Hand-over note: two-jaw hydraulic power chuck for CNC lathes

I visited a maker of valve bodies and pipe fittings. Three-jaw chucks hold their castings and square bar badly, so they want a two-jaw chuck that also lets round bar through. Similar shops would take it too: plan on 600 a year.

**The lathe (fixed)**
- Spindle nose A2-6 to ISO 702-1, with its own M12 bolts and drive button; 15 kW, up to 300 N m.
- The draw tube ends in a male M60 x 2 thread. Its hydraulic cylinder has check valves and 18 mm of usable travel. Pressure is adjustable, but pull must stay within 26 kN.
- Other buyers have other noses. They should be able to use the same chuck, with the usual 170 mm x 5 mm recess in its back.

**What it must do**
- Grip with at least 50 kN in total, and open at least 6.5 mm on the diameter.
- Run at 4,500 rpm with the jaws inside the rim, and keep a third of the static grip there (EN 1550).
- Pass 45 mm bar.
- Take their stock of soft jaws: 1.5 mm x 60 degree serrations, 14 mm slot, two M12 bolts 25 mm apart. Each jaw must reset at least 12 mm outward. We supply one pair.
- Swing within 260 mm at any jaw setting, and weigh under 25 kg.
- Keep its jaws captive if the pull is lost.

**Use**
- About 400 clampings a day in coolant and chips. Operators will grease it daily with a gun, on the machine.
- Their fitters mount it from the front and set the draw-tube position there, without touching the cylinder.

**Cost and making**
- Works cost under 900 euro.
- We have CNC turning and milling, grinding, sheet-metal and welding shops. Outside we can buy castings, forgings, mouldings, heat treatment, plating, springs and standard parts.

The designer's answer:

**1. Forces to design for**

I rate the chuck at 23.2 kN of pull, a tenth under the limit, and aim for 57 kN of grip.
- Each jaw grips with 57.3 / 2 = 28.7 kN. If the work is held 20 mm in front of the face and the jaw is pulled about 50 mm behind it, the tipping moment is 28.7 x 70 mm = 2.0 kN m.
- A jaw with its fittings weighs about 1.75 kg, centred near 60 mm radius. At 4,500 rpm it pulls outward with 1.75 x 0.060 x 471² = 23 kN. The pieces should stand 5,000 rpm, to keep a margin; their strength there must still be worked out.

**2. Size: 210 mm across**

A 254 mm body of the same length would weigh about 23 x (254/210)² = 34 kg, and its jaws would swing past 260 mm when reset. A 165 mm body cannot hold the 170 mm recess. At 210 mm the body also covers the soft jaws in their normal setting.

**3. Turning pull into grip: a 13 degree wedge**

Levers could give the same ratio, but a lever's rounded nose carries its load on a line. A wedge carries it on a face and holds the jaw over its whole travel.

The angle is bounded on both sides:
- At 10 degrees, 3.25 mm a jaw needs 3.25 / tan 10 = 18.4 mm of travel. The cylinder has 18.
- At 18 degrees and friction 0.10, even 26 kN gives only 26 / tan(18 + 5.7) = 59 kN at the hooks. The guideways take about a sixth, which leaves just under 50.
- At 13 degrees, 16 mm of travel moves each jaw 16 x tan 13 = 3.7 mm. The hooks get 23.2 / tan(13 + 5.7) = 69 kN.

**4. Hooks that never leave their grooves**

Each master jaw has a hook, 29 mm wide on a 12 mm web, in a sloping T-groove of one round plunger. With friction as low as 0.08 the wedge face carries 11.6 / (sin 13 + 0.08 cos 13) = 38 kN.

About 19 mm of hook stays engaged at both ends of travel. The lips bear 5.25 mm wide on each side, so the pressure is 38,000 / (2 x 5.25 x 19) = 190 MPa. That calls for hard faces: both pieces are case-hardened 20MnCr5. The groove ends are full 5 mm radii, because cracks would start there.

The plunger is 116 mm across. The spindle bolts prevent much more: their 13 mm holes on 133.4 mm leave 66.7 - 6.5 - 58 = 2.2 mm of wall.

**5. Guideways for the tipping moment**

The master jaw's ribs are 58 mm across and 16 mm thick, or 10 mm beside the hook. They run under body lips 17.5 mm thick, or 11 mm beneath the cover, with 0.04 mm play on thickness and neck. The jaw is 71 mm long, which spreads the 2 kN m.

The body is 42CrMo4, nitrided: a tough core, hard ways and little distortion. The pocket for each hook ends at 80 mm radius, so it should stop a jaw leaving outward even without the plunger.

**6. Setting the draw tube from the front**

The hooks stop the plunger turning, so it cannot be screwed onto the tube itself. A separate draw nut turns inside it, its collar trapped by a plunger nut with six M8 screws. Each screw carries 23.2 / 6 = 3.9 kN.

A tube wrench reaches two slots in the draw nut once the soft jaws and the cover are off. A sprung ball clicks into 12 notches, so one click is 2 / 12 = 0.17 mm of tube position.

**7. Resetting the soft jaws**

Bolts tapped straight into the master jaw would fix the setting. A T-nut in a slot lets the jaw move tooth by tooth, 13.5 mm outward before the nut reaches the jaw's end. The serrations carry the grip; the nut's tongue locates the jaw sideways.

**8. Grease in, chips out**

A nipple sunk in each master jaw's outer end feeds the ribs and the wedge faces through drillings. All outlets are on covered sliding faces.

The cover's sleeve runs inside the plunger's bore, overlapping it by 19 mm when open and 3 mm when fully closed. The master jaw's T-slot is blind, and its inner step slides under the cover. These plain gaps need no rubber, but they do not stop fine coolant.

**9. One body, several noses**

The A2-6 taper is in a separate 17 mm adapter in the 170 mm recess. Cutting it into the body would save a piece but tie the chuck to one nose. The six M12 spindle bolts pass through both.

**Making 600 a year to the cost aim**

Dies for jaws or plunger would not save the milling and grinding of their working faces, so these pieces are cut from stock. Only sliding and locating faces are ground.
- Body: turned from a tempered forging, slotted, drilled, nitrided, ground, balanced. The guideways are open at both ends for the T-slot cutter.
- Master jaws: milled from sawn blocks, drilled, case hardened, ground. Loaded root radii are milled to size, so the wheel leaves no step.
- Plunger: turned from hollow bar, grooved on a 13 degree fixture, case hardened, ground.
- Draw nut and plunger nut: turned from tempered 42CrMo4 hollow bar, then milled and drilled.
- Adapter: turned from a rolled 42CrMo4 ring, hardened; taper and faces ground; balanced.
- T-nuts: milled from tempered 42CrMo4 bar and blackened.
- Soft jaws: milled from C45 flat bar, left soft for boring.
- Cover: turned from C45 hollow bar, blackened.
- Detent spring: coiled from spring wire.
- Bought: screws, grease plugs, nipples, 4 mm ball.

**Assembly, from the back forwards**

1. Fit the grease plugs to the master jaws. Enter the jaws through the body's rear bore, slide them outward and add the nipples.
2. Lay the draw nut in the plunger nut. Add ball, spring and set screw, then the plunger and its six screws. The plunger's skirt keeps the set screw in.
3. Push the jaws 8.5 mm inward. Enter the plunger from behind; its grooves pick up the hooks and drive them out.
4. Fit the adapter with four M6 screws, then the cover with four M5.
5. Slide in the T-nuts and bolt on the soft jaws. Test stroke, grip, run-out and balance.

**Check against the brief**

- Grip 50 kN within 26 kN of pull: to be tested. I estimate 57 kN at 23.2 kN with friction 0.10.
- Opening 6.5 mm: met, 7.4 mm. Cylinder travel 18 mm: met, 16 mm.
- A third of the grip at 4,500 rpm: to be tested. The jaws pull outward with 47 kN in total; friction in wedge and guideways should bear about two fifths, leaving some 29 kN against the 57 / 3 = 19 kN needed. Very stiff work keeps less; if it falls under 19 kN, the jaws must be made lighter.
- Bar 45 mm: met, 52 mm clear through the chuck. The soft jaws reach to 8 mm from the axis as supplied, so they must first be bored for the bar.
- Torque 300 N m: met at the spindle, where six bolts at 33 kN, friction 0.1 and 66.7 mm radius hold 1.3 kN m. At the jaws it depends on the work: with friction 0.1, 57 kN of grip lets work about 105 mm across slip at 300 N m, and 45 mm bar at 0.1 x 57 x 22.5 = 128 N m. Our manual caps the lathe's torque at half the slipping torque, 64 N m for that bar, as dry ways can halve the grip and the work could slip out. Speed takes grip too: at a third of it, that bar slips at 43 N m. So the manual must also lower the cap with speed, by the grip measured there.
- Swing 260 mm: met, 236 mm with jaws fully reset. Mass 25 kg: met, about 2.95 dm³ of steel x 7.85 = 23 kg.
- Soft jaw fit: met, with 1.5 mm x 60 degree serrations, 14 mm slot and M12 bolts 25 mm apart. Reset 12 mm: met, 13.5 mm.
- A2-6 and draw-tube thread: met, with a 106.375 mm taper, M12 bolts on 133.4 mm and an M60 x 2 draw nut. Other noses: missed for now, as only the A2-6 adapter is designed. The body can stay, but its bolt holes suit only the 133.4 mm circle, so another adapter needs its own spindle bolts and six M12 threads for the body.
- Captive jaws: met while the lips are whole, with about 19 mm of hook engaged at both ends of travel. If a lip breaks, the pocket's end must stop the jaw; whether it holds 23 kN must still be worked out.
- Mounting from the front: met, as the six M12 bolts enter from the body's face. Daily greasing and setting from the front: met, with a grease coupler that enters the 15 mm well round the nipple. Wear at 400 clampings a day in coolant and chips: to be tested.
- Cost 900 euro: not costed; making, heat treatment and bought parts must be priced before release. Bar stock, limited grinding and plain-gap sealing serve it.

Open points and limits:
- The plunger's groove ends may see up to 900 MPa at full pull, an estimate to be tested. They need regular crack inspection. A missed crack could throw the work, so safe lips are missed for now. How much stronger they must be, and whether they then fit between the spindle bolts and the draw nut, must still be worked out, and the result proved by pull cycling. The model below doesn't have the stronger lips; they and the interval for gauging the grip hold up its release.
- Soft jaws set beyond the rim, heavier ones or a lower pull need a lower speed. Our manual sets the lathe's speed limit to suit, as the work could otherwise fly out: 4,500 x √(60 / 73.5) = 4,066, so 4,000 rpm for our jaws fully reset at 23.2 kN of pull, heavier ones by their mass and radius, and lower pulls by the grip they leave.
- Missed greasing can halve the grip. Our manual therefore has operators check it regularly with a grip gauge, at 23.2 kN of pull, and stop work when it reads under the brief's 50 kN; tests must still set the interval.
- The wall beside the spindle bolts falls to 1.7 mm at the bore's undercut; its stress at full pull isn't worked out yet.

design.py (build123d, millimetres) builds the pieces and their assembly, and ends with product, the parts list, where each made piece names the folder of its shop programs. Its other words: bodies: what moves as one, the first standing still; joints: a tree, each at 0 in the pose drawn; holds_by: the pair that keeps a setting, or hand, or load; stops: copies that meet at the end of a range; couples: gears, screws, belts and cables; followers: pushed along until they touch; springs: their two ends; order: each copy with the way it comes from, and how far; show: about six seconds of the product at work; stands: false if it is held, hung or bolted down; mounted: what a wall, door or bench holds; spins: how it spins; part_of: the larger machine; yearly: how many are made in a year; spec: the ratings, loads, sizes and flows of such a product.

FILE: design.py
"""Two-jaw wedge power chuck, 8 inch, through-hole, for an A2-6 spindle nose. The jaws stand fully open.

In the main pieces z points to the chuck's front and x along the guideways.
"""
import math
from math import cos, radians, sin, sqrt, tan

from build123d import *


# Ratings
THROUGH_D, PULL, GRIP = 52, 23200, 57300
STROKE, WEDGE_ANGLE = 16, 13  # the plunger's travel gives 3.7 a jaw
SLOPE = radians(WEDGE_ANGLE)

# Plays, all but SIDE_PLAY taken off the inner piece, and edge breaks
SEAT_PLAY, SLIDE_PLAY, WEDGE_PLAY, TONGUE_PLAY, FREE_PLAY, SIDE_PLAY = 0.02, 0.04, 0.06, 0.06, 0.2, 0.5
EDGE, LEAD_IN = 0.5, 1

# ISO metric screws; cap screws are class 12.9, and all but the jaw bolts are set with thread locker
PITCH = {4: 0.7, 5: 0.8, 6: 1, 8: 1.25, 10: 1.5, 12: 1.75, 60: 2}
CORE = {4: 3.3, 5: 4.2, 6: 5, 8: 6.8, 10: 8.5, 12: 10.2, 60: 58}
CLEAR = {5: 5.5, 6: 6.6, 8: 9, 12: 13}
CBORE = {5: 10, 6: 11, 8: 14, 12: 19}
HEAD = {5: 9.5, 6: 10, 8: 13, 12: 18}
KEY = {5: 3, 6: 5, 8: 6, 12: 10}
TAP_RUNOUT = 3  # pitches of drilled hole under a blind thread

# Body
BODY_D, BODY_L, RIM_CHAMFER = 210, 91, 2.5
RING_DS, RING_DEPTH = (97, 162), 0.5  # V-grooves in the face
BOLT_M, BOLT_PCD, BOLT_CBORE, BOLT_SINK = 12, 133.4, 20, 14  # A2-6 bolt circle, ISO 702-1
BOLT_ANGLES = (60, 90, 120, 240, 270, 300)
FACE_ANGLES = (60, 120, 240, 300)  # work stop holes and cover screws
STOP_M, STOP_PCD, STOP_THREAD, STOP_MOUTH = 8, 176, 16, 10
EYE_M, EYE_Z, EYE_THREAD, EYE_MOUTH = 10, -BODY_L / 2, 18, 12  # for an ISO 3266 eye
RECESS_D, RECESS_DEPTH = 170, 5  # standard recess of an 8 inch power chuck
UNDERCUT_W, UNDERCUT_DEPTH = 3, 0.5  # wheel run-out in the plunger's bore

# Guideways
NECK_W, WAY_W, WAY_TOP, WAY_FLOOR, LIP_CHAMFER = 35, 60, -17.5, -33.5, 2.5
CHANNEL_W, CHANNEL_FLOOR = 28, -36.5
POCKET_W, POCKET_R, POCKET_FLOOR = 22, 80, -66  # room for the hook's gusset

# Standard 8 inch jaw face: serration 1.5 x 60 degrees, slot 14, two M12 at 25
TOOTH_PITCH, TOOTH_ANGLE, TOOTH_TIP, PITCH_LINE = 1.5, 60, 0.4, 2
TOOTH_ROOT = TOOTH_PITCH / 4 / tan(radians(TOOTH_ANGLE / 2))  # tip and root count from the pitch line
SLOT_W, JAW_M, JAW_HOLES = 14, 12, 25
JAW_END = 103  # from the axis to the outer end of master jaw and soft jaw

# Cover; its flats overlap the master jaws' steps by 2 when they are open
COVER_D, COVER_T, COVER_FLATS = 80, 6.5, 68
COVER_M, COVER_PCD, COVER_SINK, COVER_SCREW_L, COVER_THREAD = 5, 68, 3.5, 8, 6.5
SLEEVE_D, COVER_L = 56, 47

# Master jaw
MASTER_L, MASTER_TEETH, INNER_BEVEL = 71, 43, 8
NECK_L, MASTER_TOP, STEP_Z = MASTER_TEETH * TOOTH_PITCH, PITCH_LINE + TOOTH_TIP, -COVER_T - FREE_PLAY
RIB_W, RIB_BEVEL, RIB_FILLET, PAD_FILLET = 58, 2.5, LIP_CHAMFER, 0.5
RIB_TOP, RIB_BOTTOM = WAY_TOP - SLIDE_PLAY / 2, WAY_FLOOR + SLIDE_PLAY / 2
PAD_W, PAD_BOTTOM = 26, -35.5
TEE_W, TEE_TOP, TEE_FLOOR, TEE_CHAMFER, TEE_FILLET = 22, -6.5, -16, 3.5, 0.7
TEE_X = -57.5  # centre of the T-slot's round end, whose wall keeps chips from the wedge and braces the ribs
WELL_Z, WELL_D, WELL_DEPTH, WELL_THREAD = -26, 15, 12, 8  # for the grease nipple
HOOK_TIP, HOOK_W, HOOK_T, WEB_W, HOOK_FILLET, WEB_FILLET = -64, 29, 10, 12, 5.5, 3
TIP_X, GUSSET_X, SHELF_X, SHELF_Z = -50, -30, -41, -27.5
NOTCH_DEPTH, NOTCH_D = 3.5, 8  # wheel run-out at the hook's root
NOTCH_Z = SHELF_Z - NOTCH_D / 2

# Grease ways: every outlet lies on a sliding face that stays covered over the whole stroke
GALLERY_L, GREASE_D = 46, 3
PLUG_M, PLUG_L, PLUG_SINK, PLUG_THREAD = 4, 3, 1.2, 5.3  # the plug locks in the thread's run-out
RIB_FEED_X, RIB_FEED_Y, FURROW_X, FURROW_L, FURROW_DEPTH = -24, 23, -35, 50, 0.8
UNDER_FURROW_X, UNDER_FURROW_L, BACK_FURROW_L, BACK_FURROW_DEPTH = -21, 26, 20, 1.5
SAW_D, SAW_W = 8, 2  # the keyseat cutter whose shape these two furrows have
HOOK_FEED_Z, HOOK_FEED_ANGLE, WING_FEED_Y, WING_FEED_D = -50, 45, 12, 2

# Soft jaw and T-nut
SOFT_L, SOFT_W, SOFT_H, SOFT_SLOT, SOFT_TEETH = 95, 35, 37, 4.5, 64
FIRST_HOLE, SOFT_SINK, JAW_BOLT_L = 24, 22, 30
JAW_BOLTS = [(-FIRST_HOLE, 0), (-FIRST_HOLE - JAW_HOLES, 0)]
TNUT_L, TNUT_W, TNUT_FOOT, TNUT_TONGUE, TNUT_CHAMFER = 46, 20.5, 8.5, 12, 2.5

# Wedge plunger; GROOVE_R is where a groove's floor meets the front face
PLUNGER_D, PLUNGER_L, PLUNGER_BORE = 116, 42, 56.5
GROOVE_R, GROOVE_L = 31, 31
GROOVE_W, THROAT_W = HOOK_W + SIDE_PLAY, WEB_W + 2 * WEB_FILLET + SIDE_PLAY  # the groove's flats, and the gap between its lips
RELIEF, RELIEF_D = 0.3, 117  # the rim is ground back over the lips, which spread 0.12 under load
RIM_FURROW_D, RIM_FURROW_DEPTH = 3, 0.6  # leads the wedges' grease round the bore
SOCKET_D, SOCKET_DEPTH, SOCKET_FILLET = 106, 15, 0.8
PLUNGER_Z = -BODY_L + RECESS_DEPTH + STROKE + PLUNGER_L
SOCKET_FLOOR, RELIEF_X = SOCKET_DEPTH - PLUNGER_L, (RELIEF_D - PLUNGER_D) / 2 + RELIEF

# Plunger nut and detent
NUT_T, GAP_W, GAP_DEPTH = 14.5, 38, 10
NUT_M, NUT_PCD, NUT_ANGLES = 8, 88, (45, 90, 135, 225, 270, 315)
NUT_SINK, NUT_SCREW_L, NUT_THREAD = 8.5, 20, 17
DETENT_M, DETENT_Z, DETENT_ANGLE, DETENT_THREAD, SET_SCREW_L = 5, -9.5, 67.5, 9, 6
BALL_D, SPRING_D, SPRING_WIRE, SPRING_L = 4, 3.8, 0.5, 11

# Draw nut, M60 x 2 for the lathe's draw tube
DRAW_M, DRAW_D, DRAW_NOSE, DRAW_TAIL, COLLAR_D, COLLAR_T = 60, 66, 7, 17, 72, 5
LIP_T, RUNOUT_W, RUNOUT_D, WRENCH_W, WRENCH_DEPTH = 5, 4, 60.5, 8, 5.5
FLUTES, FLUTE_D, FLUTE_DEPTH, FLUTE_L = 12, 5, 0.8, 10
FLUTE_FLOOR = (DRAW_D - FREE_PLAY) / 2 - FLUTE_DEPTH
BALL_R = FLUTE_FLOOR + BALL_D / 2
SPRING_R = BALL_R + sqrt((BALL_D / 2) ** 2 - (SPRING_D / 2 - SPRING_WIRE) ** 2)

# Adapter: A2-6 short taper and pocket for the drive button, ISO 702-1
TAPER_D, TAPER_ANGLE, BUTTON_D, BUTTON_DEPTH, ADAPTER_T = 106.375, 7.125, 19.5, 9, 17
ADAPTER_M, ADAPTER_PCD, ADAPTER_ANGLES = 6, 150, (30, 150, 210, 330)
ADAPTER_SINK, ADAPTER_SCREW_L, ADAPTER_THREAD = 7, 20, 12

# Grease nipple, DIN 71412 A
GREASE_NIPPLE_D = 6  # taper thread, drawn straight at its major diameter
GREASE_NIPPLE_DEEP = 5.5  # length of the thread
GREASE_NIPPLE_AF = 7  # hexagon, across flats
GREASE_NIPPLE_BODY = 3  # height of the hexagon
GREASE_NIPPLE_ANGLE = 0  # the head's lean from the thread's axis
GREASE_NIPPLE_Z = 3  # height at which the head's axis leaves the thread's
GREASE_NIPPLE_OUT = 0  # along the head's axis to its foot
GREASE_NIPPLE_HEAD = 6.5  # diameter of the head's bead, which the coupler grips

DOWN = (Align.CENTER, Align.CENTER, Align.MAX)
UP = (Align.CENTER, Align.CENTER, Align.MIN)


def circle_of(pcd, angles):
    return [(pcd / 2 * cos(radians(a)), pcd / 2 * sin(radians(a))) for a in angles]


def from_rear(z):
    return Location((0, 0, z), (180, 0, 0))


def end_edges(piece, end):
    """The edges of the front (-1) or rear (0) face."""
    return piece.faces().sort_by(Axis.Z)[end].edges()


def corner(sketch, x, y):
    return sketch.vertices().sort_by_distance((x, y))[0]


def tapped_hole(m, depth):
    CounterBoreHole(CORE[m] / 2, m / 2, depth, depth + TAP_RUNOUT * PITCH[m])


def screw_hole(m, sink):
    CounterBoreHole(CLEAR[m] / 2, CBORE[m] / 2, sink)


def countersink(mouth):
    Cone(0, mouth / 2, mouth / 2, align=DOWN, mode=Mode.SUBTRACT)


def serrate(x, z, count, way):
    """Cuts grooves from x inward about the pitch line z; way is 1 for teeth that point forward."""
    half = way * (TOOTH_ROOT + TOOTH_TIP) * tan(radians(TOOTH_ANGLE / 2))
    with Locations([(x - i * TOOTH_PITCH, z) for i in range(count)]):
        Polygon((0, -way * TOOTH_ROOT), (half, way * TOOTH_TIP), (-half, way * TOOTH_TIP), align=None)


def hook_face(z, above):
    """(x, z) on the master jaw's wedge face that lies so far above the groove's floor."""
    return GROOVE_R - JAW_END + (PLUNGER_Z - z) * tan(SLOPE) + above / cos(SLOPE), z


HOOK_IN, HOOK_OUT = WEDGE_PLAY / 2, HOOK_T - WEDGE_PLAY / 2
HOOK_HEEL = PLUNGER_Z + (hook_face(PLUNGER_Z, HOOK_IN)[0] + MASTER_L) / tan(SLOPE)
NOTCH_X = hook_face(NOTCH_Z, HOOK_OUT - NOTCH_DEPTH + NOTCH_D / 2)[0]
HOOK_FEED = Pos(hook_face(HOOK_FEED_Z, HOOK_IN)[0], 0, HOOK_FEED_Z)
HOOK_BACK, HOOK_DRILLING = (HOOK_FEED * Rot(0, -90 - angle, 0) for angle in (WEDGE_ANGLE, HOOK_FEED_ANGLE))  # z out of the metal
HOOK_DRILLING_L = (WELL_Z - HOOK_FEED_Z) / sin(radians(HOOK_FEED_ANGLE))
PLUGS = [Plane((RIB_FEED_X, s * RIB_W / 2, WELL_Z), z_dir=(0, s, 0)).location for s in (1, -1)]


def tee_head():
    """Half the section of the T-slot under its lips."""
    with BuildSketch() as head:
        with Locations((0, TEE_FLOOR)):
            Rectangle(TEE_W / 2, TEE_TOP - TEE_FLOOR, align=Align.MIN)
        chamfer(corner(head, TEE_W / 2, TEE_FLOOR), TEE_CHAMFER)
        fillet(corner(head, TEE_W / 2, TEE_TOP), TEE_FILLET)
    return head.sketch


def lip_room():
    """What is milled out beside the hook's web, for one of the plunger's lips."""
    below = HOOK_TIP - 2 * WEB_FILLET
    with BuildPart() as room:
        with BuildSketch(Plane.XZ.offset(WEB_W / 2)) as side:
            Polygon(hook_face(NOTCH_Z, HOOK_OUT), hook_face(HOOK_TIP + LEAD_IN, HOOK_OUT), hook_face(below, HOOK_OUT - LEAD_IN - 2 * WEB_FILLET), (0, below),
                    (0, PAD_BOTTOM), (SHELF_X, PAD_BOTTOM), (SHELF_X, SHELF_Z), (NOTCH_X, SHELF_Z), align=None)
            fillet(corner(side, SHELF_X, SHELF_Z), HOOK_FILLET)
            with Locations((NOTCH_X, NOTCH_Z)):
                Circle(NOTCH_D / 2)
            fillet([corner(side, SHELF_X, PAD_BOTTOM), corner(side, *hook_face(NOTCH_Z - NOTCH_D / 2, HOOK_OUT)),
                    corner(side, *hook_face(HOOK_TIP + LEAD_IN, HOOK_OUT))], LEAD_IN)
        extrude(amount=RIB_W)
        fillet(room.faces().sort_by(Axis.Y)[-1].edges().filter_by(lambda e: below < e.center().Z and e.center().X < 0), WEB_FILLET)
    return room.part


def make_body():
    """Origin: the middle of the face."""
    with BuildPart() as body:
        Cylinder(BODY_D / 2, BODY_L, align=DOWN)
        chamfer(end_edges(body, -1), RIM_CHAMFER)
        with Locations(from_rear(-BODY_L)):
            Hole(RECESS_D / 2, RECESS_DEPTH)
        chamfer(end_edges(body, 0), LEAD_IN)
        with Locations((0, 0, PLUNGER_Z)):
            Cylinder(PLUNGER_D / 2, BODY_L, align=DOWN, mode=Mode.SUBTRACT)
            Cylinder(PLUNGER_D / 2 + UNDERCUT_DEPTH, UNDERCUT_W, align=DOWN, mode=Mode.SUBTRACT)
        CounterBoreHole(SLEEVE_D / 2, COVER_D / 2, COVER_T)
        with BuildSketch(Plane.XZ):
            with Locations([(d / 2, 0) for d in RING_DS]):
                Polygon((-RING_DEPTH, 0), (0, -RING_DEPTH), (RING_DEPTH, 0), align=None)
        revolve(axis=Axis.Z, mode=Mode.SUBTRACT)
        with BuildSketch(Plane.YZ):  # both guideways, in line
            for width, top, floor in (NECK_W, 0, WAY_TOP), (WAY_W, WAY_TOP, WAY_FLOOR), (CHANNEL_W, WAY_FLOOR, CHANNEL_FLOOR):
                with Locations((0, (top + floor) / 2)):
                    Rectangle(width, top - floor)
            Trapezoid(NECK_W + 2 * EDGE, EDGE, 45, rotation=180, align=UP[1:])
            with Locations((0, WAY_TOP)):
                Trapezoid(NECK_W + 2 * LIP_CHAMFER, LIP_CHAMFER, 45, align=UP[1:])
        extrude(amount=BODY_D, both=True, mode=Mode.SUBTRACT)
        with BuildSketch(Plane.XY.offset(CHANNEL_FLOOR)):
            SlotOverall(2 * POCKET_R, POCKET_W)
        extrude(amount=POCKET_FLOOR - CHANNEL_FLOOR, mode=Mode.SUBTRACT)
        with Locations(circle_of(BOLT_PCD, BOLT_ANGLES)):
            CounterBoreHole(CLEAR[BOLT_M] / 2, BOLT_CBORE / 2, BOLT_SINK)
            countersink(BOLT_CBORE + 2 * EDGE)
        with Locations(circle_of(STOP_PCD, FACE_ANGLES)):
            tapped_hole(STOP_M, STOP_THREAD)
            countersink(STOP_MOUTH)
        with Locations((0, 0, -COVER_T)), Locations(circle_of(COVER_PCD, FACE_ANGLES)):
            tapped_hole(COVER_M, COVER_THREAD)
        with Locations(from_rear(RECESS_DEPTH - BODY_L)), Locations(circle_of(ADAPTER_PCD, ADAPTER_ANGLES)):
            tapped_hole(ADAPTER_M, ADAPTER_THREAD)
        with Locations([Plane((0, s * BODY_D / 2, EYE_Z), z_dir=(0, s, 0)) for s in (1, -1)]):
            tapped_hole(EYE_M, EYE_THREAD)
            countersink(EYE_MOUTH)
    return body.part


def make_master_jaw():
    """Origin: the middle of the outer end, level with the body's face."""
    # the inside corners of step and shelf are milled with radius 0.5 and drawn sharp
    neck = NECK_W - SLIDE_PLAY
    with BuildPart() as jaw:
        with BuildSketch(Plane.YZ) as section:  # neck, ribs and pad
            Polygon((0, PAD_BOTTOM), (PAD_W / 2, PAD_BOTTOM), (PAD_W / 2, RIB_BOTTOM), (RIB_W / 2, RIB_BOTTOM), (RIB_W / 2, RIB_TOP),
                    (neck / 2, RIB_TOP), (neck / 2, MASTER_TOP), (0, MASTER_TOP), align=None)
            fillet(corner(section, neck / 2, RIB_TOP), RIB_FILLET)
            fillet(corner(section, PAD_W / 2, RIB_BOTTOM), PAD_FILLET)
            mirror(about=Plane.YZ)
        extrude(amount=-MASTER_L)
        with BuildSketch():  # the ribs are bevelled: outside to stay within the rim, inside to unload their corners
            Polygon((0, NECK_W / 2), (0, RIB_W / 2), (-RIB_BEVEL, RIB_W / 2), align=None)
            Polygon((-MASTER_L, RIB_W / 2), (-MASTER_L, NECK_W / 2), (INNER_BEVEL - MASTER_L, RIB_W / 2), align=None)
            mirror(about=Plane.XZ)
        extrude(amount=MASTER_L, both=True, mode=Mode.SUBTRACT)
        with Locations((-NECK_L, 0, STEP_Z)):  # slides under the cover
            Box(NECK_L, RIB_W, NECK_L, align=(Align.MAX, Align.CENTER, Align.MIN), mode=Mode.SUBTRACT)
        with Locations((NOTCH_X, 0, SHELF_Z)):  # room for the plunger's front
            Box(MASTER_L, RIB_W, MASTER_L, align=(Align.MAX, Align.CENTER, Align.MAX), mode=Mode.SUBTRACT)
        with BuildSketch(Plane.XZ) as hook:  # with its gusset, and a lead-in at the tip
            Polygon((-MASTER_L, SHELF_Z), (-MASTER_L, HOOK_HEEL), hook_face(HOOK_TIP + LEAD_IN, HOOK_IN), hook_face(HOOK_TIP, HOOK_IN + LEAD_IN),
                    (TIP_X, HOOK_TIP), (GUSSET_X, PAD_BOTTOM), (0, PAD_BOTTOM), (0, SHELF_Z), align=None)
            fillet(corner(hook, GUSSET_X, PAD_BOTTOM), HOOK_FILLET)
        extrude(amount=PAD_W / 2, both=True)
        extrude(hook.sketch.split(Plane.YZ.offset(SHELF_X), Keep.BOTTOM), amount=HOOK_W / 2, both=True)  # its head is wider
        room = lip_room()
        add([room, room.mirror(Plane.XZ)], mode=Mode.SUBTRACT)
        with BuildSketch(Plane.YZ):  # the T-slot is blind
            add(tee_head())
            mirror(about=Plane.YZ)
        extrude(amount=TEE_X, mode=Mode.SUBTRACT)
        with Locations((0, 0, TEE_TOP)):
            Box(MASTER_L, SLOT_W, MASTER_L, align=(Align.MAX, Align.CENTER, Align.MIN), mode=Mode.SUBTRACT)
        with BuildSketch(Plane.YZ.offset(TEE_X)):
            add(tee_head())
        revolve(axis=Axis((TEE_X, 0, 0), (0, 0, 1)), revolution_arc=180, mode=Mode.SUBTRACT)
        chamfer(jaw.faces().sort_by(Axis.X)[-1].edges().filter_by(lambda e: abs(e.center().Y) < NECK_W / 3 and TEE_FLOOR - EDGE < e.center().Z), EDGE)
        with BuildSketch(Plane.XZ):
            serrate(-TOOTH_PITCH / 2, PITCH_LINE, MASTER_TEETH, 1)
        extrude(amount=NECK_W, both=True, mode=Mode.SUBTRACT)
        with Locations(Plane((0, 0, WELL_Z), z_dir=(1, 0, 0))):
            CounterBoreHole(CORE[GREASE_NIPPLE_D] / 2, WELL_D / 2, WELL_DEPTH, GALLERY_L)
            Hole(GREASE_NIPPLE_D / 2, WELL_DEPTH + WELL_THREAD)
            countersink(WELL_D + 2 * EDGE)
        with Locations(PLUGS):  # grease for the ribs: a plugged cross drilling, and furrows above and below
            CounterBoreHole(CORE[PLUG_M] / 2, PLUG_M / 2, PLUG_THREAD, RIB_W / 2)
        with Locations((RIB_FEED_X, RIB_FEED_Y), (RIB_FEED_X, -RIB_FEED_Y)):
            Hole(GREASE_D / 2)
        with BuildSketch(Plane.XY.offset(RIB_TOP)):
            with Locations((FURROW_X, RIB_FEED_Y), (FURROW_X, -RIB_FEED_Y)):
                SlotCenterToCenter(FURROW_L, GREASE_D)
        extrude(amount=-FURROW_DEPTH, mode=Mode.SUBTRACT)
        with BuildSketch(Plane.XZ.offset(RIB_FEED_Y), Plane.XZ.offset(-RIB_FEED_Y)):
            with Locations((UNDER_FURROW_X, RIB_BOTTOM + FURROW_DEPTH - SAW_D / 2)):
                SlotCenterToCenter(UNDER_FURROW_L, SAW_D)
        extrude(amount=SAW_W / 2, both=True, mode=Mode.SUBTRACT)
        with Locations(HOOK_DRILLING):  # grease for the wedge: to a furrow across the hook's back, then through both wings
            Hole(GREASE_D / 2, HOOK_DRILLING_L)
        with BuildSketch(HOOK_BACK * Rot(0, 90, 0)), Locations((BACK_FURROW_DEPTH - SAW_D / 2, 0)):
            SlotCenterToCenter(BACK_FURROW_L, SAW_D, rotation=90)
        extrude(amount=SAW_W / 2, both=True, mode=Mode.SUBTRACT)
        with Locations(HOOK_BACK), GridLocations(0, 2 * WING_FEED_Y, 1, 2):
            Hole(WING_FEED_D / 2, HOOK_T)
    return jaw.part


def make_soft_jaw():
    """Origin: the middle of the outer end, on the serration's pitch line."""
    with BuildPart() as jaw:
        with Locations((-SOFT_L / 2, 0, SOFT_H)):
            Box(SOFT_L, SOFT_W, SOFT_H + TOOTH_TIP, align=DOWN)
        chamfer(jaw.edges().filter_by(Axis.Z), EDGE)
        chamfer(end_edges(jaw, -1), EDGE)
        with Locations((-SOFT_L / 2, 0, SOFT_SLOT)):
            Box(SOFT_L, SLOT_W, SOFT_H, align=DOWN, mode=Mode.SUBTRACT)
        with Locations((0, 0, SOFT_H)), Locations(JAW_BOLTS):
            screw_hole(JAW_M, SOFT_SINK)
            countersink(CBORE[JAW_M] + 2 * EDGE)
        with BuildSketch(Plane.XZ):
            serrate(0, 0, SOFT_TEETH, -1)
        extrude(amount=SOFT_W, both=True, mode=Mode.SUBTRACT)
    return jaw.part


def make_t_nut():
    """Origin: the middle, level with the shoulders."""
    with BuildPart() as nut:
        Box(TNUT_L, TNUT_W, TNUT_FOOT, align=DOWN)
        chamfer(end_edges(nut, 0).filter_by(Axis.X), TNUT_CHAMFER)
        Box(TNUT_L, SLOT_W - TONGUE_PLAY, TNUT_TONGUE, align=UP)
        with GridLocations(JAW_HOLES, 0, 2, 1):
            Hole(JAW_M / 2)
    return nut.part


def make_cover():
    """Origin: the middle of the front face."""
    with BuildPart() as cover:
        Cylinder((COVER_D - FREE_PLAY) / 2, COVER_T, align=DOWN)
        chamfer(end_edges(cover, 0), EDGE)
        Cylinder((SLEEVE_D - FREE_PLAY) / 2, COVER_L, align=DOWN)
        Hole(THROUGH_D / 2)
        chamfer([end_edges(cover, -1).sort_by(SortBy.RADIUS)[0], *end_edges(cover, 0)], EDGE)
        Box(COVER_FLATS, COVER_D, COVER_L, align=DOWN, mode=Mode.INTERSECT)  # clears the master jaws
        with Locations(circle_of(COVER_PCD, FACE_ANGLES)):
            screw_hole(COVER_M, COVER_SINK)
    return cover.part


def make_plunger():
    """Origin: the middle of the front face."""
    with BuildPart() as plunger:
        Cylinder((PLUNGER_D - SLIDE_PLAY) / 2, PLUNGER_L, align=DOWN)
        chamfer(plunger.edges().filter_by(GeomType.CIRCLE), LEAD_IN)
        for s in 1, -1:
            with Locations((s * RELIEF_X, 0)):
                Cylinder(RELIEF_D / 2, PLUNGER_L, align=DOWN, mode=Mode.INTERSECT)
        with Locations((0, 0, -PLUNGER_L / 2)):
            Torus((PLUNGER_D + RIM_FURROW_D) / 2 - RIM_FURROW_DEPTH, RIM_FURROW_D / 2, mode=Mode.SUBTRACT)
        with BuildSketch(Plane.XZ) as socket:
            nose = SOCKET_FLOOR + DRAW_NOSE + EDGE
            Polygon((0, -PLUNGER_L), (SOCKET_D / 2, -PLUNGER_L), (SOCKET_D / 2, SOCKET_FLOOR), (DRAW_D / 2, SOCKET_FLOOR), (DRAW_D / 2, nose), (0, nose), align=None)
            fillet([corner(socket, SOCKET_D / 2, SOCKET_FLOOR), corner(socket, DRAW_D / 2, nose)], SOCKET_FILLET)
        revolve(axis=Axis.Z, mode=Mode.SUBTRACT)
        Hole(PLUNGER_BORE / 2)
        with Locations(from_rear(SOCKET_FLOOR)), Locations(circle_of(NUT_PCD, NUT_ANGLES)):
            tapped_hole(NUT_M, NUT_THREAD)
        for turn in 0, 180:  # T-grooves, fully rounded where cracks would start
            floor = Plane(Rot(0, 0, turn) * Pos(GROOVE_R, 0, 0) * Rot(0, -WEDGE_ANGLE, 0))
            with BuildSketch(floor), Locations((HOOK_T / 2, 0)):
                SlotCenterToCenter(GROOVE_W, HOOK_T, rotation=90)
            extrude(amount=-GROOVE_L, mode=Mode.SUBTRACT)
            with BuildSketch(floor), Locations((HOOK_T / 2, 0)):
                Rectangle(GROOVE_R, THROAT_W, align=(Align.MIN, Align.CENTER))
            extrude(amount=-2 * GROOVE_L, mode=Mode.SUBTRACT)
    return plunger.part


def make_plunger_nut():
    """Origin: the middle of the front face."""
    with BuildPart() as nut:
        Cylinder((SOCKET_D - FREE_PLAY) / 2, NUT_T, align=DOWN)
        chamfer(nut.edges().filter_by(GeomType.CIRCLE), LEAD_IN)
        CounterBoreHole(DRAW_D / 2, COLLAR_D / 2, COLLAR_T)
        Box(SOCKET_D, GAP_W, GAP_DEPTH, align=DOWN, mode=Mode.SUBTRACT)  # clears the hooks
        with Locations(from_rear(-NUT_T)), Locations(circle_of(NUT_PCD, NUT_ANGLES)):
            screw_hole(NUT_M, NUT_SINK)
        with Locations(detent((SOCKET_D - FREE_PLAY) / 2)):
            CounterBoreHole(CORE[DETENT_M] / 2, DETENT_M / 2, DETENT_THREAD, SOCKET_D / 2)
    return nut.part


def detent(radius):
    """A place on the plunger nut's detent hole, z outward."""
    return Rot(0, 0, DETENT_ANGLE) * Pos(radius, 0, DETENT_Z) * Rot(0, 90, 0)


def make_draw_nut():
    """Origin: the middle of the collar's front face."""
    with BuildPart() as nut:
        with Locations((0, 0, DRAW_NOSE)):
            Cylinder((DRAW_D - FREE_PLAY) / 2, DRAW_NOSE + DRAW_TAIL, align=DOWN)
        Cylinder((COLLAR_D - FREE_PLAY) / 2, COLLAR_T - FREE_PLAY / 2, align=DOWN)
        chamfer(nut.edges().filter_by(GeomType.CIRCLE).group_by(SortBy.RADIUS)[-1] + end_edges(nut, -1) + end_edges(nut, 0), EDGE)
        Hole(THROUGH_D / 2)
        with Locations((0, 0, DRAW_NOSE - LIP_T)):
            Cylinder(DRAW_M / 2, DRAW_D, align=DOWN, mode=Mode.SUBTRACT)
            Cylinder(RUNOUT_D / 2, RUNOUT_W, align=DOWN, mode=Mode.SUBTRACT)
        with Locations((0, 0, DRAW_NOSE)):
            Box(DRAW_D, WRENCH_W, WRENCH_DEPTH, align=DOWN, mode=Mode.SUBTRACT)
        with Locations(from_rear(-DRAW_TAIL)), PolarLocations(FLUTE_FLOOR + FLUTE_D / 2, FLUTES):
            Hole(FLUTE_D / 2, FLUTE_L)
    return nut.part


def make_adapter():
    """Origin: the middle of the front face."""
    with BuildPart() as adapter:
        Cylinder((RECESS_D - SEAT_PLAY) / 2, ADAPTER_T, align=DOWN)
        chamfer(adapter.edges().filter_by(GeomType.CIRCLE), LEAD_IN)
        Cone(TAPER_D / 2, TAPER_D / 2 - ADAPTER_T * tan(radians(TAPER_ANGLE)), ADAPTER_T, align=DOWN, mode=Mode.SUBTRACT)
        chamfer(end_edges(adapter, 0).sort_by(SortBy.RADIUS)[0], LEAD_IN)
        with Locations(circle_of(BOLT_PCD, BOLT_ANGLES)):
            Hole(CLEAR[BOLT_M] / 2)
        with Locations(from_rear(-ADAPTER_T)):
            with PolarLocations(BOLT_PCD / 2, 2):  # two, for balance
                Hole(BUTTON_D / 2, BUTTON_DEPTH)
            with Locations(circle_of(ADAPTER_PCD, ADAPTER_ANGLES)):
                screw_hole(ADAPTER_M, ADAPTER_SINK)
    return adapter.part


def make_detent_spring():
    with BuildPart() as spring:
        Cylinder(SPRING_D / 2, SPRING_L, align=UP)
        Hole(SPRING_D / 2 - SPRING_WIRE)
    return spring.part


def make_screw(m, length, head, rounding, key):
    """Socket screw: ISO 4762 cap head, ISO 7380 button head or, with no head, ISO 4026."""
    with BuildPart() as screw:
        Cylinder(m / 2, length, align=DOWN)
        chamfer(end_edges(screw, 0), 0.6)
        if head:
            Cylinder(HEAD[m] / 2, head, align=UP)
            fillet(end_edges(screw, -1), rounding)
        with BuildSketch(Plane.XY.offset(head)):
            RegularPolygon(key / 2, 6, major_radius=False)
        extrude(amount=-0.6 * key, mode=Mode.SUBTRACT)
    return screw.part


def make_cap_screw(m, length):
    return make_screw(m, length, m, m / 10, KEY[m])


def make_grease_nipple_nipple():
    lean = math.radians(GREASE_NIPPLE_ANGLE)
    along = (math.sin(lean), 0, math.cos(lean))
    with BuildPart() as nipple:
        Cylinder(GREASE_NIPPLE_D / 2, GREASE_NIPPLE_DEEP, align=(Align.CENTER, Align.CENTER, Align.MAX))
        chamfer(nipple.edges().group_by(Axis.Z)[0], 0.6)
        with BuildSketch():
            RegularPolygon(GREASE_NIPPLE_AF / 2, 6, major_radius=False, rotation=30)  # a flat faces +x
        extrude(amount=GREASE_NIPPLE_BODY)
        with BuildSketch(Plane(origin=(0, 0, GREASE_NIPPLE_Z), x_dir=(along[2], 0, -along[0]), z_dir=(0, -1, 0))):  # half the head
            f = GREASE_NIPPLE_OUT
            Polygon((0, 0), (3, 0), (3, f), (2.45, f + 1.4), (2.45, f + 2.8), (GREASE_NIPPLE_HEAD / 2, f + 3.8), (GREASE_NIPPLE_HEAD / 2, f + 4.9), (1.6, f + 7.5), (0, f + 7.5), align=None)
        revolve(axis=Axis((0, 0, GREASE_NIPPLE_Z), along))
        with Locations(Plane(origin=(0, 0, GREASE_NIPPLE_Z), x_dir=(along[2], 0, -along[0]), z_dir=along).offset(GREASE_NIPPLE_OUT + 7.5)):
            Cylinder(1, 1, mode=Mode.SUBTRACT)
            with Locations((0, 0, -0.9)):
                Sphere(0.9)  # the ball that closes it
        with Locations((0, 0, -GREASE_NIPPLE_DEEP)):
            Cylinder(1.25, GREASE_NIPPLE_DEEP + GREASE_NIPPLE_Z, align=(Align.CENTER, Align.CENTER, Align.MIN), mode=Mode.SUBTRACT)
    return nipple.part


CHUCK = Plane((0, 0, BODY_D / 2), x_dir=(0, 1, 0), z_dir=(1, 0, 0)).location
SIDES = [CHUCK * Rot(0, 0, turn) * Pos(JAW_END, 0, 0) for turn in (180, 0)]
SOCKET = CHUCK * Pos(0, 0, PLUNGER_Z + SOCKET_FLOOR)
ADAPTER = CHUCK * Pos(0, 0, RECESS_DEPTH - BODY_L)

if __name__ == "__main__":
    master_jaw, soft_jaw, t_nut, nipple = make_master_jaw(), make_soft_jaw(), make_t_nut(), make_grease_nipple_nipple()
    jaw_bolt, nut_screw = make_cap_screw(JAW_M, JAW_BOLT_L), make_cap_screw(NUT_M, NUT_SCREW_L)
    adapter_screw = make_cap_screw(ADAPTER_M, ADAPTER_SCREW_L)
    plug = make_screw(PLUG_M, PLUG_L, 0, 0, PLUG_M / 2)
    cover_screw = make_screw(COVER_M, COVER_SCREW_L, 2.75, 2.3, KEY[COVER_M])
    assembly = Compound(children=[
        CHUCK * make_body(),  # Body-1
        *[side * master_jaw for side in SIDES],  # Master jaw
        *[side * place * Pos(0, 0, -PLUG_SINK) * plug for side in SIDES for place in PLUGS],  # Grease plug
        *[side * Pos(-WELL_DEPTH, 0, WELL_Z) * Rot(0, 90, 0) * nipple for side in SIDES],  # Grease nipple
        *[side * Pos(-FIRST_HOLE - JAW_HOLES / 2, 0, TEE_TOP) * t_nut for side in SIDES],  # T-nut
        *[side * Pos(0, 0, PITCH_LINE) * soft_jaw for side in SIDES],  # Soft jaw
        *[side * Pos(x, y, PITCH_LINE + SOFT_H - SOFT_SINK) * jaw_bolt for side in SIDES for x, y in JAW_BOLTS],  # Jaw bolt
        CHUCK * make_cover(),  # Cover-1
        *[CHUCK * Pos(x, y, -COVER_SINK) * cover_screw for x, y in circle_of(COVER_PCD, FACE_ANGLES)],  # Cover screw
        CHUCK * Pos(0, 0, PLUNGER_Z) * make_plunger(),  # Wedge plunger-1
        SOCKET * Rot(0, 0, DETENT_ANGLE) * make_draw_nut(),  # Draw nut-1
        SOCKET * make_plunger_nut(),  # Plunger nut-1
        *[SOCKET * from_rear(NUT_SINK - NUT_T) * Pos(x, y) * nut_screw for x, y in circle_of(NUT_PCD, NUT_ANGLES)],  # Plunger screw
        SOCKET * detent(BALL_R) * Sphere(BALL_D / 2),  # Detent ball-1
        SOCKET * detent(SPRING_R) * make_detent_spring(),  # Detent spring-1
        SOCKET * detent(SPRING_R + SPRING_L + SET_SCREW_L) * make_screw(DETENT_M, SET_SCREW_L, 0, 0, DETENT_M / 2),  # Set screw-1
        ADAPTER * make_adapter(),  # Adapter-1
        *[ADAPTER * from_rear(ADAPTER_SINK - ADAPTER_T) * Pos(x, y) * adapter_screw for x, y in circle_of(ADAPTER_PCD, ADAPTER_ANGLES)],  # Adapter screw
    ])


def copies(name, *numbers):
    return [f"{name}-{n}" for n in numbers]


def at(place):
    return list(place.position)


CENTRE, FRONT, REAR = at(CHUCK), [1, 0, 0], [-1, 0, 0]
OUTWARD = {1: [0, -1, 0], 2: [0, 1, 0]}
DETENT_WAY = [0, cos(radians(DETENT_ANGLE)), sin(radians(DETENT_ANGLE))]
JAW_STROKE = STROKE * tan(SLOPE)

product = {
    "name": "Two-jaw hydraulic power chuck",
    "yearly": 600,
    "part_of": "CNC lathe",
    "stands": False,
    "mounted": ["Adapter-1"],  # the lathe's six M12 bolts clamp body and adapter together to its spindle
    "pieces": {
        "Body": {"folder": "body", "material": "alloy steel 42CrMo4", "finish": "polished steel"},
        "Master jaw": {"folder": "master_jaw", "material": "case-hardening steel 20MnCr5", "finish": "steel"},
        "Soft jaw": {"folder": "soft_jaw", "material": "steel C45", "finish": "steel"},
        "T-nut": {"folder": "t_nut", "material": "alloy steel 42CrMo4", "finish": "blackened steel"},
        "Cover": {"folder": "cover", "material": "steel C45", "finish": "blackened steel"},
        "Wedge plunger": {"folder": "plunger", "material": "case-hardening steel 20MnCr5", "finish": "steel"},
        "Plunger nut": {"folder": "plunger_nut", "material": "alloy steel 42CrMo4", "finish": "steel"},
        "Draw nut": {"folder": "draw_nut", "material": "alloy steel 42CrMo4", "finish": "steel"},
        "Adapter": {"folder": "adapter", "material": "alloy steel 42CrMo4", "finish": "steel"},
        "Detent spring": {"folder": "detent_spring", "material": "spring steel", "finish": "steel"},
        "Detent ball": {"bought": f"BALL {BALL_D}"},
        "Set screw": {"bought": f"ISO4026 M{DETENT_M}x{SET_SCREW_L}", "finish": "blackened steel"},
        "Grease plug": {"bought": f"ISO4026 M{PLUG_M}x{PLUG_L}", "finish": "blackened steel"},
        "Jaw bolt": {"bought": f"ISO4762 M{JAW_M}x{JAW_BOLT_L}", "finish": "blackened steel"},
        "Plunger screw": {"bought": f"ISO4762 M{NUT_M}x{NUT_SCREW_L}", "finish": "blackened steel"},
        "Adapter screw": {"bought": f"ISO4762 M{ADAPTER_M}x{ADAPTER_SCREW_L}", "finish": "blackened steel"},
        "Cover screw": {"bought": f"ISO7380 M{COVER_M}x{COVER_SCREW_L}", "finish": "blackened steel"},
        "Grease nipple": {"bought": "grease nipple M6, DIN 71412 A, straight", "material": "zinc steel", "finish": "zinc steel", "grams": 3.1,
                          "threads": [{"male": True, "d": GREASE_NIPPLE_D, "pitch": PITCH[GREASE_NIPPLE_D], "from": [0, 0, -GREASE_NIPPLE_DEEP], "to": [0, 0, 0]}]},
    },
    "bodies": {
        "body": ["Body-1"],
        "plunger": ["Wedge plunger-1", "Plunger nut-1", "Set screw-1", "Detent spring-1", *copies("Plunger screw", *range(1, 7))],
        "draw nut": ["Draw nut-1"],
        "ball": ["Detent ball-1"],
        # with its bolts slack, a soft jaw and its T-nut can be reset tooth by tooth, 13.5 outward and 1.5 inward to the T-slot's end; fixed here
        **{f"jaw {n}": [f"Master jaw-{n}", f"Grease nipple-{n}", f"T-nut-{n}", f"Soft jaw-{n}", *copies("Jaw bolt", 2 * n - 1, 2 * n),
                        *copies("Grease plug", 2 * n - 1, 2 * n)] for n in OUTWARD},
    },
    "joints": [
        {"name": "draw", "type": "slide", "on": "body", "moves": "plunger", "at": at(SOCKET), "axis": REAR, "range": [0, STROKE]},
        *[{"name": f"jaw {n}", "type": "slide", "on": "body", "moves": f"jaw {n}", "at": at(SIDES[n - 1] * Pos(-MASTER_L / 2, 0, WELL_Z)),
           "axis": way, "range": [-JAW_STROKE, 0]} for n, way in OUTWARD.items()],
        {"name": "setting", "type": "hinge", "on": "plunger", "moves": "draw nut", "at": at(SOCKET), "axis": FRONT, "holds_by": ["Detent ball-1", "Draw nut-1"]},
        {"name": "click", "type": "slide", "on": "plunger", "moves": "ball", "at": at(SOCKET * detent(BALL_R)), "axis": DETENT_WAY,
         "range": [0, FLUTE_DEPTH + FREE_PLAY / 2]},
    ],
    "stops": [
        {"joint": "draw", "at": 0, "between": ["Wedge plunger-1", "Body-1"]},
        {"joint": "draw", "at": STROKE, "between": ["Wedge plunger-1", "Adapter-1"]},
    ],
    "couples": [{"follows": f"jaw {n}", "drive": "draw", "ratio": -tan(SLOPE), "between": [f"Master jaw-{n}", "Wedge plunger-1"]} for n in OUTWARD],
    "followers": [{"joint": "click", "between": ["Detent ball-1", "Draw nut-1"], "toward": -1}],
    "spins": {"axis": FRONT, "at": CENTRE},  # the lathe's spindle turns it
    "springs": [{"copy": "Detent spring-1", "from": ["ball", at(SOCKET * detent(SPRING_R))], "to": ["plunger", at(SOCKET * detent(SPRING_R + SPRING_L))]}],
    "order": [
        {"put": ["Body-1"]},
        *[step for n, way in OUTWARD.items() for step in (
            {"group": f"slide {n}", "steps": [
                {"put": [f"Master jaw-{n}"]},
                {"put": [f"Grease plug-{2 * n - 1}"], "from": [0, 0, way[1]], "travel": 10},
                {"put": [f"Grease plug-{2 * n}"], "from": [0, 0, -way[1]], "travel": 10}]},
            {"put": [f"@slide {n}"], "path": [[0, -way[1] * 60, 0], [-BODY_L - 10, 0, 0]]},
            {"put": [f"Grease nipple-{n}"], "from": way, "travel": 30})],
        {"group": "drive", "steps": [
            {"put": ["Plunger nut-1"]},
            {"put": ["Draw nut-1"], "from": FRONT, "travel": 30},
            {"put": ["Detent ball-1"], "from": DETENT_WAY, "travel": 30},
            {"put": ["Detent spring-1"], "from": DETENT_WAY, "travel": 30},
            {"put": ["Set screw-1"], "from": DETENT_WAY, "travel": 15},
            {"put": ["Wedge plunger-1"], "from": FRONT, "travel": 30},
            {"put": copies("Plunger screw", *range(1, 7)), "from": REAR, "travel": 40}]},
        # the master jaws are first pushed 8.5 inward, and the grooves drive them out as the plunger goes home
        {"put": ["@drive"], "from": REAR, "travel": 80},
        {"put": ["Adapter-1"], "from": REAR, "travel": 30},
        {"put": copies("Adapter screw", 1, 2, 3, 4), "from": REAR, "travel": 40},
        {"put": ["Cover-1"], "from": FRONT, "travel": 60},
        {"put": copies("Cover screw", 1, 2, 3, 4), "from": FRONT, "travel": 20},
        *[{"put": [f"T-nut-{n}"], "from": way, "travel": 70} for n, way in OUTWARD.items()],
        {"put": copies("Soft jaw", 1, 2), "from": FRONT, "travel": 20},
        {"put": copies("Jaw bolt", 1, 2, 3, 4), "from": FRONT, "travel": 60},
    ],
    "show": [
        {"move": {"draw": STROKE}, "seconds": 1},
        {"move": {"draw": 0}, "seconds": 1},
        {"move": {"draw": STROKE}, "seconds": 1},
        {"move": {"spin": 720}, "seconds": 2.5},
        {"move": {"draw": 0}, "seconds": 1},
    ],
    "spec": {
        "size": [BODY_L - RECESS_DEPTH + ADAPTER_T + PITCH_LINE + SOFT_H, BODY_D, BODY_D],
        "grams": 22000,
        "mates": [["Adapter-1", "A2-6 chuck"], ["Body-1", "power chuck 8 in"], ["Master jaw-1", "jaw 8 in"], ["Master jaw-2", "jaw 8 in"], ["Draw nut-1", "M60x2"]],
        "work": [{"drive": "draw", "by": "fluid", "out": "jaw 1", "travel": JAW_STROKE, "newtons": GRIP / 2, "rated": PULL}],
        "loads": [{"joint": "draw", "newtons": PULL}],
        "flows": [{"of": "grease", "in": at(SIDES[0] * Pos(-WELL_DEPTH - WELL_THREAD, 0, WELL_Z)), "out": at(SIDES[0] * outlet), "bore": bore} for outlet, bore in (
            (Pos(RIB_FEED_X, RIB_FEED_Y, RIB_TOP - 1.5), 2), (Pos(RIB_FEED_X, RIB_FEED_Y, RIB_BOTTOM + 1.5), 2), (HOOK_BACK * Pos(0, WING_FEED_Y, 1 - HOOK_T), 1))],
    },
}
